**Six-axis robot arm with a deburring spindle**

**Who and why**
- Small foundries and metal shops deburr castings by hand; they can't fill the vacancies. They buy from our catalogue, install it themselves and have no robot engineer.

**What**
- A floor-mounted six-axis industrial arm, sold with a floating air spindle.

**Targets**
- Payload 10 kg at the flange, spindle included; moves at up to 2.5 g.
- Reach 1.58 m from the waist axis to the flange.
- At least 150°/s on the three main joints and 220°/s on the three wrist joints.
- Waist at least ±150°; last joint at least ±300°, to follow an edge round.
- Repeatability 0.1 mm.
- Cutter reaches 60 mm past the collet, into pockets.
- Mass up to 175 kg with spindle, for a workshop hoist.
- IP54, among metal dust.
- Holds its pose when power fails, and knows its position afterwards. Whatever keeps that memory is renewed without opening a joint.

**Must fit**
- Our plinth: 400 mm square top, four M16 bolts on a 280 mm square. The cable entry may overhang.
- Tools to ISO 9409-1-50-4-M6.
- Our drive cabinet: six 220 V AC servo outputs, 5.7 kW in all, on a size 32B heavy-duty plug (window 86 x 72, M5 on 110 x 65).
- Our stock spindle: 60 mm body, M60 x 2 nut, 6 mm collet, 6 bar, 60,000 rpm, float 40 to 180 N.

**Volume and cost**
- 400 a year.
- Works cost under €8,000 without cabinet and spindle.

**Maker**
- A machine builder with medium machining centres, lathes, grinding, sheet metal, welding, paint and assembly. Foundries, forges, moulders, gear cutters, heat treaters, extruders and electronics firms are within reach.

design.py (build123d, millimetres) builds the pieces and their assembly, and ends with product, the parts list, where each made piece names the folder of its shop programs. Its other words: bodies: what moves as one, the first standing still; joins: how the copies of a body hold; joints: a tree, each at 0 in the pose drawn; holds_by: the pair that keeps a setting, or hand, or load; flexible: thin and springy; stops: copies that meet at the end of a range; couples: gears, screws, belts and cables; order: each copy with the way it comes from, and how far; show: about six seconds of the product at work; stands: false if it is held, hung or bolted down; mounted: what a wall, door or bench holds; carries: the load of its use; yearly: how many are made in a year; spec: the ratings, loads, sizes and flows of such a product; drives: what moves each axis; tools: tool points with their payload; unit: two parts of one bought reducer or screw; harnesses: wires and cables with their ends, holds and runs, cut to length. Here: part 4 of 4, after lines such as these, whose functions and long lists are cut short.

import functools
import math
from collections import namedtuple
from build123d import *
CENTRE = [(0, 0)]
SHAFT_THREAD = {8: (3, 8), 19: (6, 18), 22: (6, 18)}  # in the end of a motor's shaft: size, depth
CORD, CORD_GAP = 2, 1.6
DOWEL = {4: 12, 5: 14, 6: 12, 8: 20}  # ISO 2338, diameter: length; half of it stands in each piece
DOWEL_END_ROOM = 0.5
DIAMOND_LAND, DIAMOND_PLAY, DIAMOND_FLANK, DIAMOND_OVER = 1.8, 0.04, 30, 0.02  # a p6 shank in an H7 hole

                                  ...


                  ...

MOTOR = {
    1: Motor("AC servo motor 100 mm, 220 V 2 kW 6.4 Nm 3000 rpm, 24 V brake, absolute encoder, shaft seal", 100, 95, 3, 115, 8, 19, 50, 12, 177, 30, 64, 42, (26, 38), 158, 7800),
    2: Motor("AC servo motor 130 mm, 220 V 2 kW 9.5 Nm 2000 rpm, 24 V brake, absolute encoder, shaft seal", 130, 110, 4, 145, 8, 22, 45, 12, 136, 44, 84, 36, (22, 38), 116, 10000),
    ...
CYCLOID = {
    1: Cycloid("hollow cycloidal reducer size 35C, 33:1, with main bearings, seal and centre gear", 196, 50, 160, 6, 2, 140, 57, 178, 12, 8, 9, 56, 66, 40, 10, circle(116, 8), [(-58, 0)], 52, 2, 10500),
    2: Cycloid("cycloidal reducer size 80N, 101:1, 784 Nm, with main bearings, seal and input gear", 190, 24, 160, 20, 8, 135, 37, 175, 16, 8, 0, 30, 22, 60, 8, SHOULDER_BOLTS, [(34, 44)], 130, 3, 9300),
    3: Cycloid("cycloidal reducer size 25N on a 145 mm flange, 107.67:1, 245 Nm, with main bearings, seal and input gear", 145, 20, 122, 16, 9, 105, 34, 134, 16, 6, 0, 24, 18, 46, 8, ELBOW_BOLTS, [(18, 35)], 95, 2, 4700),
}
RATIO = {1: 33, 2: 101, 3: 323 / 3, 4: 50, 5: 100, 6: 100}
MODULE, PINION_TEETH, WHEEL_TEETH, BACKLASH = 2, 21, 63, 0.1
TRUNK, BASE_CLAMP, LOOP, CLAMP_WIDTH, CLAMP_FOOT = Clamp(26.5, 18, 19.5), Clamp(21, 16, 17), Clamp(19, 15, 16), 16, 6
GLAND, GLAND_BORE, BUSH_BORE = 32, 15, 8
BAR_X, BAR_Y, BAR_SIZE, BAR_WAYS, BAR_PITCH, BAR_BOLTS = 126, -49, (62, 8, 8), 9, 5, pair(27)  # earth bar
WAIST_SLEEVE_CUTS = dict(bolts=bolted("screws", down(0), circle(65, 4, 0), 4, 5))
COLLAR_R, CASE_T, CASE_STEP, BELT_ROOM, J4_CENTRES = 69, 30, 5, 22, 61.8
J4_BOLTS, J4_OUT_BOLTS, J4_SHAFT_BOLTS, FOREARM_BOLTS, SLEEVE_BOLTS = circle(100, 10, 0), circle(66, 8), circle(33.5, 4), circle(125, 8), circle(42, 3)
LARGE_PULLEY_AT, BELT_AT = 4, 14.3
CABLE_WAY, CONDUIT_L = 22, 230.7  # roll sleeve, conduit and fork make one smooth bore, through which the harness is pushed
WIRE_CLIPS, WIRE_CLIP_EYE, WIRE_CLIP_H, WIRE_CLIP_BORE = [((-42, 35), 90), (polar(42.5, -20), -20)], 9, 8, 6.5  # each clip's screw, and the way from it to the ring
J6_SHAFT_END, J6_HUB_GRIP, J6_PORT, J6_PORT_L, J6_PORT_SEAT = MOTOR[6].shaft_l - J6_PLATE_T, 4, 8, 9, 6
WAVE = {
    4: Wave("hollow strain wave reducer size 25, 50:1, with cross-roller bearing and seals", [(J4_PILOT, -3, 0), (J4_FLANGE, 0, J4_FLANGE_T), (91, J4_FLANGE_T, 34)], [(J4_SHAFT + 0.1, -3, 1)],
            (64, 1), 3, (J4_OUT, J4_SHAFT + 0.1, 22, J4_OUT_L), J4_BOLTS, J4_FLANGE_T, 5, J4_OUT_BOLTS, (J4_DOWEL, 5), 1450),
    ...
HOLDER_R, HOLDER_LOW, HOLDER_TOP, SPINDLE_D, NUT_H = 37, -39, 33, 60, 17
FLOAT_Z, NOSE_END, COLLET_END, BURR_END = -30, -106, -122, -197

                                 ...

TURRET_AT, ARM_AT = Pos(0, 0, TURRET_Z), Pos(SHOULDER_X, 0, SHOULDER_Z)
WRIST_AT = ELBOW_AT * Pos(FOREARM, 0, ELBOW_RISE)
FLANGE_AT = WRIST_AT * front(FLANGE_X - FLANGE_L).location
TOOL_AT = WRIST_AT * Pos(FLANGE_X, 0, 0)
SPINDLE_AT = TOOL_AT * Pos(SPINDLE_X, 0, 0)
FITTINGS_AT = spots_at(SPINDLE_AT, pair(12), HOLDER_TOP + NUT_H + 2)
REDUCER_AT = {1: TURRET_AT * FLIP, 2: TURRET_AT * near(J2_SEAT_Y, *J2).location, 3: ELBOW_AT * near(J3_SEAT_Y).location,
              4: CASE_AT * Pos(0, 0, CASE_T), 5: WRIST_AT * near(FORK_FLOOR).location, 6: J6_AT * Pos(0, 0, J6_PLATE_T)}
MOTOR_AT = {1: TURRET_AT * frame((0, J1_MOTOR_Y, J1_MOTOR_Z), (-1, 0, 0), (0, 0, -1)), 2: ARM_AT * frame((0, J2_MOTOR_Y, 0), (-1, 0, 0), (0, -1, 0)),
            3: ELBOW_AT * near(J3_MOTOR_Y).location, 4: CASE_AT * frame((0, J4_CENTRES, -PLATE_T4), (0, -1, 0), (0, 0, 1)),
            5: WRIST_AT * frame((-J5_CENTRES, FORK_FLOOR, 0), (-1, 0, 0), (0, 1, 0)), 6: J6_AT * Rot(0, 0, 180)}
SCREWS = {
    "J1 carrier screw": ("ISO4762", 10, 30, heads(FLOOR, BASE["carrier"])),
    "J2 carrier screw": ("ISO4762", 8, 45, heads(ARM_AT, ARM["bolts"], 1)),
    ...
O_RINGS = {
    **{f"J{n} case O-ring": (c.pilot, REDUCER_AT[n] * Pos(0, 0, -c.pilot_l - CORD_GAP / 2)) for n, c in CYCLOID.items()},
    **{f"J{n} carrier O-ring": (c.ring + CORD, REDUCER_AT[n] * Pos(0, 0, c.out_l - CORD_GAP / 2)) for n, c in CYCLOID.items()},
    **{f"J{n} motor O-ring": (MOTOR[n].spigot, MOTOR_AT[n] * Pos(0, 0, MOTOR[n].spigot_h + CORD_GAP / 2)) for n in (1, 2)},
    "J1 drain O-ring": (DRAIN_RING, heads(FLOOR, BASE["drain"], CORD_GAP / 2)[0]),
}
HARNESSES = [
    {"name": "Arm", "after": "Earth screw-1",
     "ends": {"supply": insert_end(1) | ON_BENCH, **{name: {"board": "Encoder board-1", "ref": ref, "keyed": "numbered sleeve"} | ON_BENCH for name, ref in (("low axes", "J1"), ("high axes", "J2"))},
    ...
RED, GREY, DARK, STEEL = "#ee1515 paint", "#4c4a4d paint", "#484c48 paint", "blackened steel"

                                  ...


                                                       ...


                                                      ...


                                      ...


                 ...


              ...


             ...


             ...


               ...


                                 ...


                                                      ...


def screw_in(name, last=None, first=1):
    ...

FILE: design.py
def drive_pieces():
    pieces = {}
    for n, m in MOTOR.items():
        pieces |= {f"J{n} {part}": bought(m.name, DARK, "aluminium", share * m.grams) for part, share in (("stator", 0.55), ("brake", 0.18), ("encoder", 0.04))}
        size, depth = SHAFT_THREAD.get(m.shaft, (0, 0))
        pieces[f"J{n} rotor"] = bought(m.name, "steel", "steel", 0.23 * m.grams, thread(size, CENTRE, m.shaft_l, m.shaft_l - depth) if size else ())
    for n, c in CYCLOID.items():
        sleeve = thread(4, WAIST_SLEEVE_CUTS["bolts"].spots, c.out_l, c.out_l - 10) if n == 1 else []
        pieces |= {f"J{n} reducer case": bought(c.name, DARK, "steel", 0.33 * c.grams), f"J{n} main bearing": bought(c.name, "steel", "steel", 0.03 * c.grams),
                   f"J{n} output seal": bought(c.name, "black rubber", "rubber NBR", 30),
                   f"J{n} carrier": bought(c.name, "steel", "steel", 0.6 * c.grams, thread(c.out_bolt, c.out_spots, c.out_l, c.out_l - 2 * c.out_bolt) + sleeve),
                   f"J{n} {'centre' if n == 1 else 'input'} gear": bought(c.name, "steel", "steel", 1900 if n == 1 else 320)}
    for n, w in WAVE.items():
        pulley = thread(3, J4_SHAFT_BOLTS, LARGE_PULLEY_AT + 3 - CASE_T, LARGE_PULLEY_AT + 11 - CASE_T) if n == 4 else ()
        port = thread(J6_PORT, CENTRE, w.out[3], w.out[3] - J6_PORT_L) if n == 6 else []
        pieces |= {f"J{n} circular spline": bought(w.name, DARK, "steel", 0.55 * w.grams), f"J{n} wave generator": bought(w.name, "steel", "steel", 0.15 * w.grams, pulley),
                   f"J{n} flexspline": bought(w.name, "steel", "steel", 0.3 * w.grams, thread(w.out_bolt, w.out_spots, w.out[3], w.out[3] - 10.5) + port)}
    return pieces


UP, DOWN, NEAR, FAR, FRONT, REAR = [0, 0, 1], [0, 0, -1], [0, -1, 0], [0, 1, 0], [1, 0, 0], [-1, 0, 0]
CONNECTOR = "heavy-duty connector size 32B, IP65, with two 40-pin crimp inserts, 500 V 16 A"
SPINDLE = "floating spindle with air turbine motor, 6 bar, 60000 rpm, 5 degrees of float at 40 to 180 N, 6 mm collet"
product = {
    "name": "Six-axis industrial robot arm, 10 kg, with deburring spindle",
    "yearly": 400,
    "pieces": {
        **made("Base", "cast iron", GREY), **made("Turret", "ductile iron", RED), **made("Upper arm", "ductile iron", RED),
        **made("Elbow housing", "aluminium A356", RED), **made("Rear cover", "aluminium A356", DARK), **made("Forearm", "aluminium A356", RED),
        **made("Fork", "aluminium A356", RED), **made("Wrist body", "aluminium A356", RED),
        **made("Belt case", "aluminium 6061-T6", RED), **made("Collar", "aluminium 6061-T6", DARK), **made("Wrist plate", "aluminium 6061-T6", DARK),
        **made("Wrist cover", "aluminium 5052-H32", DARK), **made("Spindle bracket", "aluminium 6061-T6", "#ecd8c0 paint"), **made("Elbow ring", "aluminium 6061-T6", "aluminium"),
        **made("Small pulley", "aluminium 6061-T6", "aluminium"), **made("Large pulley", "aluminium 6061-T6", "aluminium"), **made("Pulley flange", "steel DC01", "zinc steel"),
        **made("Waist pinion", "case-hardening steel 16MnCr5", "steel"), **made("Stub", "steel C45", STEEL), **made("Tool flange", "steel C45", "nickel"), **made("Stop block", "steel C45", GREY),
        **made("Waist sleeve", "steel C45", "steel"), **made("Roll sleeve", "acetal (POM)", "white plastic"),
        **made("Bend sleeve", "acetal (POM)", "white plastic"), **made("Conduit", "PVC", "grey plastic"),
        **made("Box lid", "aluminium 5052-H32", GREY), **made("Bottom cover", "steel DC01", GREY), **made("Motor plate", "mild steel S235", "zinc steel"),
        **made("Battery tray", "mild steel S235", "zinc steel"), **made("Loop bracket", "mild steel S235", DARK), **made("Arm bracket", "mild steel S235", RED),
        **made("Lid gasket", "rubber NBR", "black rubber"), **made("Rear gasket", "rubber NBR", "black rubber"), **made("Wrist gasket", "rubber NBR", "black rubber"),
        **made("Encoder board", "FR4", "green plastic"), **made("Stop pad", "rubber NBR", "black rubber"),
        **drive_pieces(),
        **{f"Gear bearing {ring}": bought("ball bearing 6811, 55 x 72 x 9", "steel", "steel", 41) for ring in ("inner", "outer")},
        **{f"Wrist bearing {ring}": bought("sealed ball bearing 6808-2RS, 40 x 52 x 7", "steel", "steel", 17) for ring in ("inner", "outer")},
        "J4 belt": bought("toothed belt HTD 275-5M-9", "black rubber", "rubber CR", 10), "J5 belt": bought("toothed belt HTD 350-5M-9", "black rubber", "rubber CR", 13),
        "Sleeve seal": bought("lip seal 45 x 55 x 7 NBR", "black rubber", "rubber NBR", 9),
        "Input seal": bought("lip seal 30 x 42 x 7 FKM", "black rubber", "rubber FKM", 8),
        **{name: {"bought": f"ORING {d - 2 * CORD}x{CORD}"} for name, (d, _) in O_RINGS.items()},
        **{name: {"bought": f"{standard} M{m}x{length}", "finish": STEEL} for name, (standard, m, length, _) in SCREWS.items()},
        **{f"{name} dowel": {"bought": f"ISO2338 {d}x{DOWEL[d]}"} for name, d in dict(Case=5, Forearm=5, Plate=4, Wrist=4, Tool=6).items()},
        "Carrier dowel": bought(f"hardened diamond locating pin, shank 8 p6, head {8 - DIAMOND_PLAY:g}, {DOWEL[8] - DOWEL_END_ROOM} long", "steel", "steel", 6),
        "Pinion washer": bought("shaft end washer 6.6 x 24 x 2", STEEL, "steel", 7),
        "Lifting eye": bought("eye bolt DIN 580 M10", DARK, "steel", 110, thread(10, CENTRE, 0, -17, True)),
        "Stop pin": bought("hardened pull dowel ISO 8735, 20 m6 x 60", "steel", "steel", 138), "Elbow stop pin": bought("hardened pull dowel ISO 8735, 16 m6 x 50", "steel", "steel", 74),
        "Stop buffer": bought("buffer sleeve 28 x 27 for a 20 mm pin, 90 Shore A", "black rubber", "rubber NBR", 10), "Elbow stop buffer": bought("buffer sleeve 24 x 27 for a 16 mm pin, 90 Shore A", "black rubber", "rubber NBR", 8),
        "Earth bar": bought(f"earth bar, {BAR_WAYS} ways to 4 mm2", "brass", "brass", 30), "Sleeve bush": bought("flanged plastic bush 35 x 39 x 13", "white plastic", "PA6", 5),
        "Bonded seal": bought("bonded sealing washer M8, 13 x 1", "zinc steel", "steel", 0.6),  # the carrier screws of shoulder and elbow stand inside their O-rings
        "Connector base": bought(CONNECTOR, "#7d8082 paint", "aluminium", 180), "Connector hood": bought(CONNECTOR, "#7d8082 paint", "aluminium", 380),
        "Connector insert": bought(CONNECTOR, "grey plastic", "PC", 90),
        "Cell": bought("lithium primary cell ER26500, 3.6 V 8.5 Ah, with leads", "#1f6fc0 plastic", "steel", 55),
        "Cell clip": bought("snap clip for 26 mm", "black plastic", "PA6", 4), "Board spacer": bought("nylon spacer 3.2 x 6 x 6", "white plastic", "PA6", 0.2),
        "Trunk clamp": bought(f"hinged cable clamp {TRUNK.bore} mm", "black plastic", "PA6", 8), "Loop clamp": bought(f"hinged cable clamp {LOOP.bore} mm", "black plastic", "PA6", 8),
        "Base clamp": bought(f"hinged cable clamp {BASE_CLAMP.bore} mm", "black plastic", "PA6", 8), "Wire clip": bought(f"hinged wire clip {WIRE_CLIP_BORE} mm", "black plastic", "PA6", 1),
        "Cable gland": bought(f"cable gland M{GLAND} with a slit sealing insert for 6 cables", "black plastic", "PA6", 28, thread(GLAND, CENTRE, 0, -7, True)),
        "Cable bush": bought(f"slit cable bush with a flange, {CABLE_WAY} x {BUSH_BORE} x 12", "black rubber", "rubber NBR", 4),
        "Waist grommet": bought("slit multi-cable grommet 48 x 8, for 13 cables", "black rubber", "rubber NBR", 15),
        "Ring grommet": bought("membrane grommet 40 x 22 x 6", "black rubber", "rubber NBR", 7),
        "Spindle housing": bought(SPINDLE, "#3a3634 paint", "steel", 2900, thread(SPINDLE_D, CENTRE, HOLDER_TOP + NUT_H, HOLDER_TOP - 2, True, 2) + thread(6, pair(12), HOLDER_TOP + NUT_H + 2, HOLDER_TOP + NUT_H - 6)),
        "Air motor": bought(SPINDLE, "#ecd8c0 paint", "steel", 550), "Spindle rotor": bought(SPINDLE, "steel", "steel", 170),
        "Gimbal ring": bought(SPINDLE, "steel", "steel", 75), "Collet": bought(SPINDLE, "steel", "spring steel", 2) | {"flexible": True},
        "Ring nut": bought("ring nut M60 x 2", "#ecd8c0 paint", "steel", 190, thread(SPINDLE_D, CENTRE, 0, NUT_H, pitch=2)),
        "Air fitting": bought("push-in fitting M6 for 6 mm hose", "nickel", "brass", 6, thread(6, CENTRE, 0, -5, True)),
        "Burr": bought("solid carbide burr 6 x 18, flame shape, long tapered neck, 6 mm shank", "steel", "tungsten carbide", 46),
    },
    "bodies": {
        "base": ["Base-1"],
        "turret": one("Turret", "Lifting eye", "Waist grommet", "Gear bearing outer", "Sleeve seal", "J1 case O-ring", "J2 case O-ring", "J1 motor O-ring", "J2 motor O-ring", "Loop bracket", "Loop clamp", "Trunk clamp")
        + motor(1) + motor(2) + case(1) + case(2) + copies("J1 case screw") + copies("J2 case screw") + copies("J1 motor screw") + copies("J2 motor screw")
        + copies("Blanking screw") + copies("Turret grease plug") + copies("Loop bracket screw", 2) + copies("Clamp screw", 2) + copies("Clamp screw", 12, 11),
        "waist gear": one("J1 centre gear", "Gear bearing inner"),
        "waist rotor": one("J1 rotor", "Waist pinion", "Pinion washer", "Pinion screw"),
        "shoulder rotor": one("J2 rotor", "J2 input gear", "Input gear screw"),
        "upper arm": one("Upper arm", "J2 carrier", "J3 carrier", "J2 carrier O-ring", "J3 carrier O-ring") + copies("J2 carrier screw") + copies("J3 carrier screw") + copies("Arm grease plug")
        + ["Earth screw-2"] + copies("Bonded seal", 18) + one("Stop pin", "Stop buffer") + copies("Elbow stop pin", 2) + copies("Elbow stop buffer", 2) + copies("Carrier dowel", 3, 2)
        + copies("Arm bracket", 2) + copies("Arm bracket screw") + copies("Loop clamp", 3, 2) + copies("Clamp screw", 6, 3),
        "elbow": one("Elbow housing", "Input seal", "J3 case O-ring", "Elbow ring", "Ring grommet", "Cable gland", "Rear cover", "Rear gasket", "Belt case", "Motor plate", "J4 belt", "J4 circular spline", "Elbow grease plug")
        + ["Loop bracket-2", "Loop clamp-4"] + motor(3) + motor(4) + case(3) + copies("Case dowel", 2) + copies("J3 case screw") + copies("J4 case screw") + copies("J3 motor screw") + copies("J4 motor screw")
        + copies("Loop bracket screw", 4, 3) + copies("Clamp screw", 8, 7) + copies("Rear cover screw") + copies("Belt case screw") + copies("Motor plate screw", 4),
        "elbow rotor": one("J3 rotor", "J3 input gear") + ["Input gear screw-2"],
        "roll rotor": ["J4 rotor-1"] + pulley(1),
        "roll input": one("J4 wave generator", "Large pulley") + copies("Large pulley screw"),
        "forearm": one("Forearm", "Collar", "Fork", "J4 flexspline", "Roll sleeve", "Conduit", "Cable bush", "J5 belt", "J5 circular spline", "Stub", "Wrist bearing inner") + copies("Wire clip", 2) + copies("Wire clip screw") + ["Motor plate-2"] + motor(5)
        + copies("Wrist cover", 2) + copies("Wrist gasket", 2) + copies("Collar screw") + copies("Roll sleeve screw") + copies("Forearm screw") + copies("Fork screw") + copies("J5 case screw")
        + copies("J5 motor screw") + copies("Motor plate screw", 8, 5) + copies("Stub screw") + copies("Wrist cover screw") + copies("Forearm dowel", 3),
        "bend rotor": ["J5 rotor-1"] + pulley(2),
        "bend input": ["J5 wave generator-1"] + pulley(3),
        "wrist": one("Wrist body", "Bend sleeve", "Wrist plate", "J5 flexspline", "J6 circular spline", "Wrist bearing outer", "Wrist dowel") + motor(6) + copies("Plate dowel", 3) + copies("J5 output screw")
        + copies("Bend sleeve screw") + copies("Wrist plate screw") + copies("J6 case screw") + copies("J6 motor screw"),
        "twist rotor": one("J6 rotor", "J6 wave generator", "Wave generator screw"),
        "flange": one("Tool flange", "J6 flexspline", "J6 grease plug", "Tool dowel", "Spindle bracket", "Spindle housing", "Ring nut") + ["Wrist dowel-2"] + copies("Air fitting", 2) + copies("Flange screw") + copies("Tool screw"),
        "gimbal": ["Gimbal ring-1"],
        "air motor": ["Air motor-1"],
        "cutter": one("Spindle rotor", "Collet", "Burr"),
    },
    "joins": [
        ["Gear bearing inner-1", "J1 centre gear-1", "press"], ["Sleeve seal-1", "Turret-1", "press"],
        ["Input seal-1", "Elbow housing-1", "press"], ["Elbow ring-1", "Elbow housing-1", "press"], ["Ring grommet-1", "Elbow ring-1", "press"],
        ["Waist grommet-1", "Turret-1", "press"], ["Cable bush-1", "Fork-1", "press"], ["Wrist bearing inner-1", "Stub-1", "press"], ["Sleeve bush-1", "Waist sleeve-1", "press"],
        *[[pin, other, "press"] for pin in ["Stop pin-1"] + copies("Elbow stop pin", 2) for other in ("Upper arm-1", pin.replace("pin", "buffer"))],
        *[[pad, "Stop block-1", "glue"] for pad in copies("Stop pad", 2)],
        *[[dowel, link, "press"] for dowel, link in zip(copies("Carrier dowel", 3), one("Base", "Upper arm", "Upper arm"))], *[[pin, "Elbow housing-1", "press"] for pin in copies("Case dowel", 2)],
        *[[pin, "Wrist body-1", "press"] for pin in one("Wrist dowel") + copies("Plate dowel", 2)], ["Wrist dowel-2", "Tool flange-1", "press"],
        ["Plate dowel-3", "Wrist plate-1", "press"], ["Tool dowel-1", "Tool flange-1", "press"], ["Cell-1", "Cell clip-1", "clamp"], ["Cell-2", "Cell clip-2", "clamp"],
        ["Burr-1", "Collet-1", "clamp"],  # the nut that shuts the collet is drawn as one with the rotor
    ],
    "joints": [  # the ranges are the controller's; on the first three axes, buffered stops stand 2 degrees beyond them
        hinge("waist", "base", "turret", TURRET_AT, UP, [-165, 165]),
        hinge("shoulder", "turret", "upper arm", REDUCER_AT[2], NEAR, [-95, 70]),
        hinge("elbow", "upper arm", "elbow", REDUCER_AT[3], FAR, [-85, 75]),  # 85 up and 75 down; at 81 down the fork would meet the turret
        hinge("roll", "elbow", "forearm", REDUCER_AT[4], FRONT, [-180, 180]),
        hinge("bend", "forearm", "wrist", WRIST_AT, NEAR, [-115, 115]),
        hinge("twist", "wrist", "flange", FLANGE_AT, FRONT, [-360, 360]),
        hinge("waist gear", "turret", "waist gear", TURRET_AT, UP),
        hinge("waist rotor", "turret", "waist rotor", MOTOR_AT[1], UP),
        hinge("shoulder rotor", "turret", "shoulder rotor", MOTOR_AT[2], NEAR),
        hinge("elbow rotor", "elbow", "elbow rotor", MOTOR_AT[3], NEAR),
        hinge("roll input", "elbow", "roll input", REDUCER_AT[4], FRONT),
        hinge("roll rotor", "elbow", "roll rotor", MOTOR_AT[4], FRONT),
        hinge("bend input", "forearm", "bend input", REDUCER_AT[5], NEAR),
        hinge("bend rotor", "forearm", "bend rotor", MOTOR_AT[5], NEAR),
        hinge("twist rotor", "wrist", "twist rotor", MOTOR_AT[6], FRONT),
        hinge("float along", "flange", "gimbal", SPINDLE_AT * Pos(0, 0, FLOAT_Z), NEAR, [-5, 5]) | {"holds_by": "load"},
        hinge("float across", "gimbal", "air motor", SPINDLE_AT * Pos(0, 0, FLOAT_Z), FRONT, [-5, 5]) | {"holds_by": "load"},
        hinge("spindle", "air motor", "cutter", SPINDLE_AT, DOWN),
    ],
    "stops": [{"joint": joint, "at": at, "between": between} for joint, at, *between in (
        ("waist", 167, "Stop pad-1", "Turret-1"), ("waist", -167, "Stop pad-2", "Turret-1"), ("shoulder", 72.5, "Stop buffer-1", "Turret-1"), ("shoulder", -97.6, "Stop buffer-1", "Turret-1"),
        ("elbow", 77.1, "Elbow stop buffer-1", "Elbow housing-1"), ("elbow", -86.8, "Elbow stop buffer-2", "Elbow housing-1"))],
    "couples": [
        {"follows": "waist gear", "drive": "waist", "ratio": -RATIO[1], "between": one("J1 centre gear", "J1 carrier"), "unit": True},
        {"follows": "waist rotor", "drive": "waist gear", "ratio": -WHEEL_TEETH / PINION_TEETH, "between": one("Waist pinion", "J1 centre gear")},
        {"follows": "shoulder rotor", "drive": "shoulder", "ratio": RATIO[2], "between": one("J2 input gear", "J2 carrier"), "unit": True},
        {"follows": "elbow rotor", "drive": "elbow", "ratio": RATIO[3], "between": one("J3 input gear", "J3 carrier"), "unit": True},
        {"follows": "roll input", "drive": "roll", "ratio": -RATIO[4], "between": one("J4 wave generator", "J4 flexspline"), "unit": True},
        {"follows": "roll rotor", "drive": "roll input", "between": one("Small pulley", "Large pulley"), "belt": "J4 belt-1"},
        {"follows": "bend input", "drive": "bend", "ratio": -RATIO[5], "between": one("J5 wave generator", "J5 flexspline"), "unit": True},
        {"follows": "bend rotor", "drive": "bend input", "between": ["Small pulley-2", "Small pulley-3"], "belt": "J5 belt-1"},
        {"follows": "twist rotor", "drive": "twist", "ratio": -RATIO[6], "between": one("J6 wave generator", "J6 flexspline"), "unit": True},
    ],
    # Ratings lie within motor x ratio x 0.7, up to the motor's rated speed, and within the reducer's catalogue rating; the peaks are the drivers' limits.
    # The long burr is worked at 30000 rpm and 40 to 60 N of float, which bends its shank by 190 MPa; the regulator and valve that come with the arm are locked at that.
    "drives": [{"joint": joint, "by": one(f"J{n} stator", f"J{n} rotor"), "rated": rated, "peak": peak, "speed": speed, "brake": True} for n, (joint, rated, peak, speed) in enumerate(
        [("waist", 340, 850, 190), ("shoulder", 570, 1300, 173), ("elbow", 230, 410, 223), ("roll", 51, 127, 250), ("bend", 40, 82, 270), ("twist", 22, 54, 336)], 1)]
    + [{"joint": "spindle", "by": one("Air motor", "Spindle rotor"), "rated": 0.05, "peak": 0.1, "speed": 360000}],
    "tools": [{"on": "Tool flange-1", "at": point(TOOL_AT), "payload_kg": 10}],
    "carries": [{"on": ["Tool flange-1"], "newtons": 100}],
    "order": [
        {"put": ["Base-1"]},
        {"group": "waist reducer", "steps": [{"put": case(1) + one("J1 carrier", "J1 centre gear")}, put(one("Gear bearing inner", "Gear bearing outer"), UP)]},
        {"group": "turret", "steps": [
            {"put": ["Turret-1"]}, put("Sleeve seal-1", DOWN, 80), put("J1 case O-ring-1", DOWN), put("@waist reducer", DOWN, 70), screw_in("J1 case screw"),
            put(one("J1 carrier O-ring", "J1 drain O-ring"), DOWN), put("Waist sleeve-1", DOWN, 140), screw_in("Waist sleeve screw"), put("Sleeve bush-1", DOWN)]},
        put("Carrier dowel-1", UP), put("@turret", UP), screw_in("J1 carrier screw"), screw_in("Base grease plug"), put("Base clamp-2", DOWN), screw_in("Clamp screw", 14, 13),
        put("Stop block-1", UP), screw_in("Stop screw"), put("Stop pad-1", FAR), put("Stop pad-2", NEAR),
        screw_in("Blanking screw"), screw_in("Turret grease plug", 2), screw_in("Turret grease plug", 3, 3), put("Lifting eye-1", UP),
        {"put": ["Waist grommet-1"], "path": [[0, 0, 11], [-150, 0, 0]]}, put("Trunk clamp-1", FAR), screw_in("Clamp screw", 12, 11),
        {"group": "waist motor", "steps": [{"put": motor(1) + ["J1 rotor-1"]}, put("Waist pinion-1", DOWN), put("Pinion washer-1", DOWN), screw_in("Pinion screw")]},
        put("J1 motor O-ring-1", UP), put("@waist motor", UP, 260), screw_in("J1 motor screw"),
        put("J2 case O-ring-1", NEAR), put(case(2) + one("J2 carrier", "J2 input gear"), NEAR, 110), screw_in("J2 case screw"),
        put("J2 motor O-ring-1", FAR), put(motor(2) + ["J2 rotor-1"], FAR, 160), screw_in("J2 motor screw"), screw_in("Input gear screw", 1),
        put("Loop bracket-1", UP), screw_in("Loop bracket screw", 2), put("Loop clamp-1", UP), screw_in("Clamp screw", 2),
        {"group": "lower bracket", "steps": [{"put": ["Arm bracket-1"]}, put("Loop clamp-2", UP), screw_in("Clamp screw", 4, 3)]},
        {"group": "upper bracket", "steps": [{"put": ["Arm bracket-2"]}, put("Loop clamp-3", DOWN), screw_in("Clamp screw", 6, 5)]},
        {"group": "upper arm", "steps": [{"put": ["Upper arm-1"]}, put(["Stop pin-1"] + copies("Elbow stop pin", 2) + copies("Carrier dowel", 3, 2), FAR), put(["Stop buffer-1"] + copies("Elbow stop buffer", 2), FAR)]},
        put("J2 carrier O-ring-1", NEAR), put("@upper arm", NEAR, 100), put(copies("Bonded seal", 18, 7), NEAR), screw_in("J2 carrier screw"), put("@lower bracket", FAR), put("@upper bracket", FAR), screw_in("Arm bracket screw"),
        {"group": "elbow", "steps": [
            {"put": ["Elbow housing-1"]}, put(copies("Case dowel", 2), FRONT), put("Input seal-1", NEAR), put("J3 case O-ring-1", NEAR), put(case(3) + one("J3 carrier", "J3 input gear"), NEAR, 150), screw_in("J3 case screw"),
            put(motor(3) + ["J3 rotor-1"], FAR), screw_in("J3 motor screw"), screw_in("Input gear screw", 2, 2), put("J3 carrier O-ring-1", NEAR), screw_in("Elbow grease plug"),
            put("Elbow ring-1", NEAR), put("Ring grommet-1", NEAR), put("Cable gland-1", FAR),
            put("Loop bracket-2", DOWN), screw_in("Loop bracket screw", 4, 3), put("Loop clamp-4", DOWN), screw_in("Clamp screw", 8, 7)]},
        put("@elbow", FAR, 120), put(copies("Bonded seal", 6), NEAR), screw_in("J3 carrier screw"), screw_in("Arm grease plug"),
        # The roll drive is built on the bench, where its belt is tensioned in the open, and goes in whole. For a new belt the sling takes the weight, then its four screws are undone and it comes out
        # with forearm and wrist on it; the belt passes over the forearm harness, which is unplugged and untied behind the rear cover.
        {"group": "roll motor", "steps": [{"put": motor(4) + ["J4 rotor-1"]}, put("Motor plate-1", FRONT), screw_in("J4 motor screw"), put("Small pulley-1", FRONT), screw_in("Pulley set screw", 1),
                                          put("J4 belt-1", FRONT), put("Pulley flange-1", FRONT), screw_in("Pulley flange screw", 2)]},
        {"group": "roll drive", "steps": [
            {"put": ["Belt case-1"]}, put(wave(4), FRONT), screw_in("J4 case screw"), put("Large pulley-1", REAR), screw_in("Large pulley screw"), put("@roll motor", REAR), screw_in("Motor plate screw", 4)]},

        put("@roll drive", FRONT, 140), screw_in("Belt case screw"), put("Forearm dowel-1", FRONT), put("Collar-1", FRONT), screw_in("Collar screw"), put("Roll sleeve-1", FRONT, 100), screw_in("Roll sleeve screw"),
        {"group": "forearm", "steps": [{"put": ["Fork-1"]}, put("Forearm dowel-3", REAR), put("Forearm-1", REAR), screw_in("Fork screw"), put("Conduit-1", REAR, 240)]},
        put("Forearm dowel-2", FRONT), put("@forearm", FRONT), {"put": copies("Forearm screw", 4), "path": [[50, 0, 0], [0, 0, 90]]}, {"put": copies("Forearm screw", 8, 5), "path": [[50, 0, 0], [0, 0, -90]]},
        # The forearm harness is pushed through to the elbow from the fork's empty motor room; the slit bush is laid round it there, and pressed home.
        {"put": ["Cable bush-1"], "path": [[55, 0, 0], [0, -110, 0]]},
        {"group": "bend reducer", "steps": [{"put": wave(5)}, put("Small pulley-3", FAR), screw_in("Pulley set screw", 3, 3)]},
        # Wrist body and tool flange get their pins on the bench, over an anvil; the pins slide into the reducers, so that no press force goes through a bearing.
        {"group": "wrist body", "steps": [{"put": ["Wrist body-1"]}, put("Wrist dowel-1", FAR), put(copies("Plate dowel", 2), FRONT)]},
        put("@wrist body", FRONT, 130), put("@bend reducer", FAR), screw_in("J5 case screw"), screw_in("J5 output screw"), put("Bend sleeve-1", NEAR), screw_in("Bend sleeve screw"),
        {"group": "stub", "steps": [{"put": ["Stub-1"]}, put(one("Wrist bearing inner", "Wrist bearing outer"), FAR)]},
        put("@stub", NEAR), screw_in("Stub screw"), put(copies("Wire clip", 2), NEAR), screw_in("Wire clip screw"),
        {"group": "bend motor", "steps": [{"put": motor(5) + ["J5 rotor-1"]}, put("Motor plate-2", FAR), screw_in("J5 motor screw"), put("Small pulley-2", FAR), screw_in("Pulley set screw", 2, 2)]},
        put("@bend motor", FAR, 150), put("J5 belt-1", FAR), put(copies("Pulley flange", 3, 2), FAR), screw_in("Pulley flange screw", 6, 3), screw_in("Motor plate screw", 8, 5),
        {"group": "twist drive", "steps": [{"put": ["Wrist plate-1"]}, put(motor(6) + ["J6 rotor-1"], REAR), screw_in("J6 motor screw"), put("Plate dowel-3", FRONT), put(wave(6), FRONT), screw_in("J6 case screw"),
                                           put("Wave generator screw-1", FRONT), screw_in("J6 grease plug")]},
        put("@twist drive", FRONT, 120), screw_in("Wrist plate screw"),
        {"group": "tool flange", "steps": [{"put": ["Tool flange-1"]}, put("Wrist dowel-2", REAR), put("Tool dowel-1", FRONT)]},
        put("@tool flange", FRONT), screw_in("Flange screw"),
        {"group": "lid", "steps": [
            {"put": ["Box lid-1"]}, put("Battery tray-1", FRONT), screw_in("Tray screw"), put(one("Connector base", "Connector hood") + copies("Connector insert", 2), REAR), screw_in("Connector screw"),
            put(copies("Board spacer", 4), UP), put("Encoder board-1", UP), screw_in("Board screw"), put(copies("Cell clip", 2), UP), screw_in("Clip screw"), put(copies("Cell", 2), FRONT, 130),
            put("Earth bar-1", UP), screw_in("Earth bar screw"), put("Base clamp-1", UP), screw_in("Clamp screw", 10, 9), put("Lid gasket-1", FRONT, 170)]},
        screw_in("Earth screw", 2, 2), screw_in("Earth screw", 1), put("@lid", REAR, 170), screw_in("Lid screw"),
        put("Bottom cover-1", DOWN), screw_in("Bottom screw"), put("Rear gasket-1", REAR, 100), put("Rear cover-1", REAR, 100), screw_in("Rear cover screw"),
        put("Wrist gasket-1", NEAR), put("Wrist cover-1", NEAR), screw_in("Wrist cover screw", 4), put("Wrist gasket-2", FAR), put("Wrist cover-2", FAR), screw_in("Wrist cover screw", 8, 5),
        put("Spindle bracket-1", FRONT), screw_in("Tool screw"),
        put(one("Spindle housing", "Gimbal ring", "Air motor", "Spindle rotor", "Collet"), DOWN, 110), put("Ring nut-1", UP), put(copies("Air fitting", 2), UP), put("Burr-1", DOWN),
    ],
    "show": [
        {"move": {"waist": -40, "shoulder": -25, "elbow": 10, "bend": 35, "spindle": 1440}, "seconds": 1.4},
        {"move": {"waist": 10, "shoulder": -38, "elbow": -8, "bend": 30, "spindle": 3600}, "seconds": 1.6, "steady": True},
        {"move": {"waist": 35, "shoulder": -15, "elbow": 25, "roll": 90, "bend": -60, "twist": -150, "spindle": 5040}, "seconds": 1.4},
        {"move": {"waist": 20, "shoulder": 15, "elbow": 20, "roll": -90, "bend": 60, "twist": 210, "spindle": 6480}, "seconds": 1.8},
        {"move": {"waist": 0, "shoulder": 0, "elbow": 0, "roll": 0, "bend": 0, "twist": 0, "spindle": 7200}, "seconds": 1.2},
    ],
    "harnesses": HARNESSES,
    "stands": False,
    "mounted": ["Base-1"],
    "spec": {"grams": 154000, "volts": 220, "watts": 5700, "ip": 54,  # 150 kg of arm and 4 kg of spindle
             "loads": [{"on": "Tool flange-1", "newtons": 250, "way": DOWN, "at": point(SPINDLE_AT)}],  # the payload at 2.5 g
             "flows": [{"of": "air", "bar": 6, "in": point(FITTINGS_AT[0]), "out": point(SPINDLE_AT, *circle(20, 4)[0], NOSE_END + 2)}]},
}
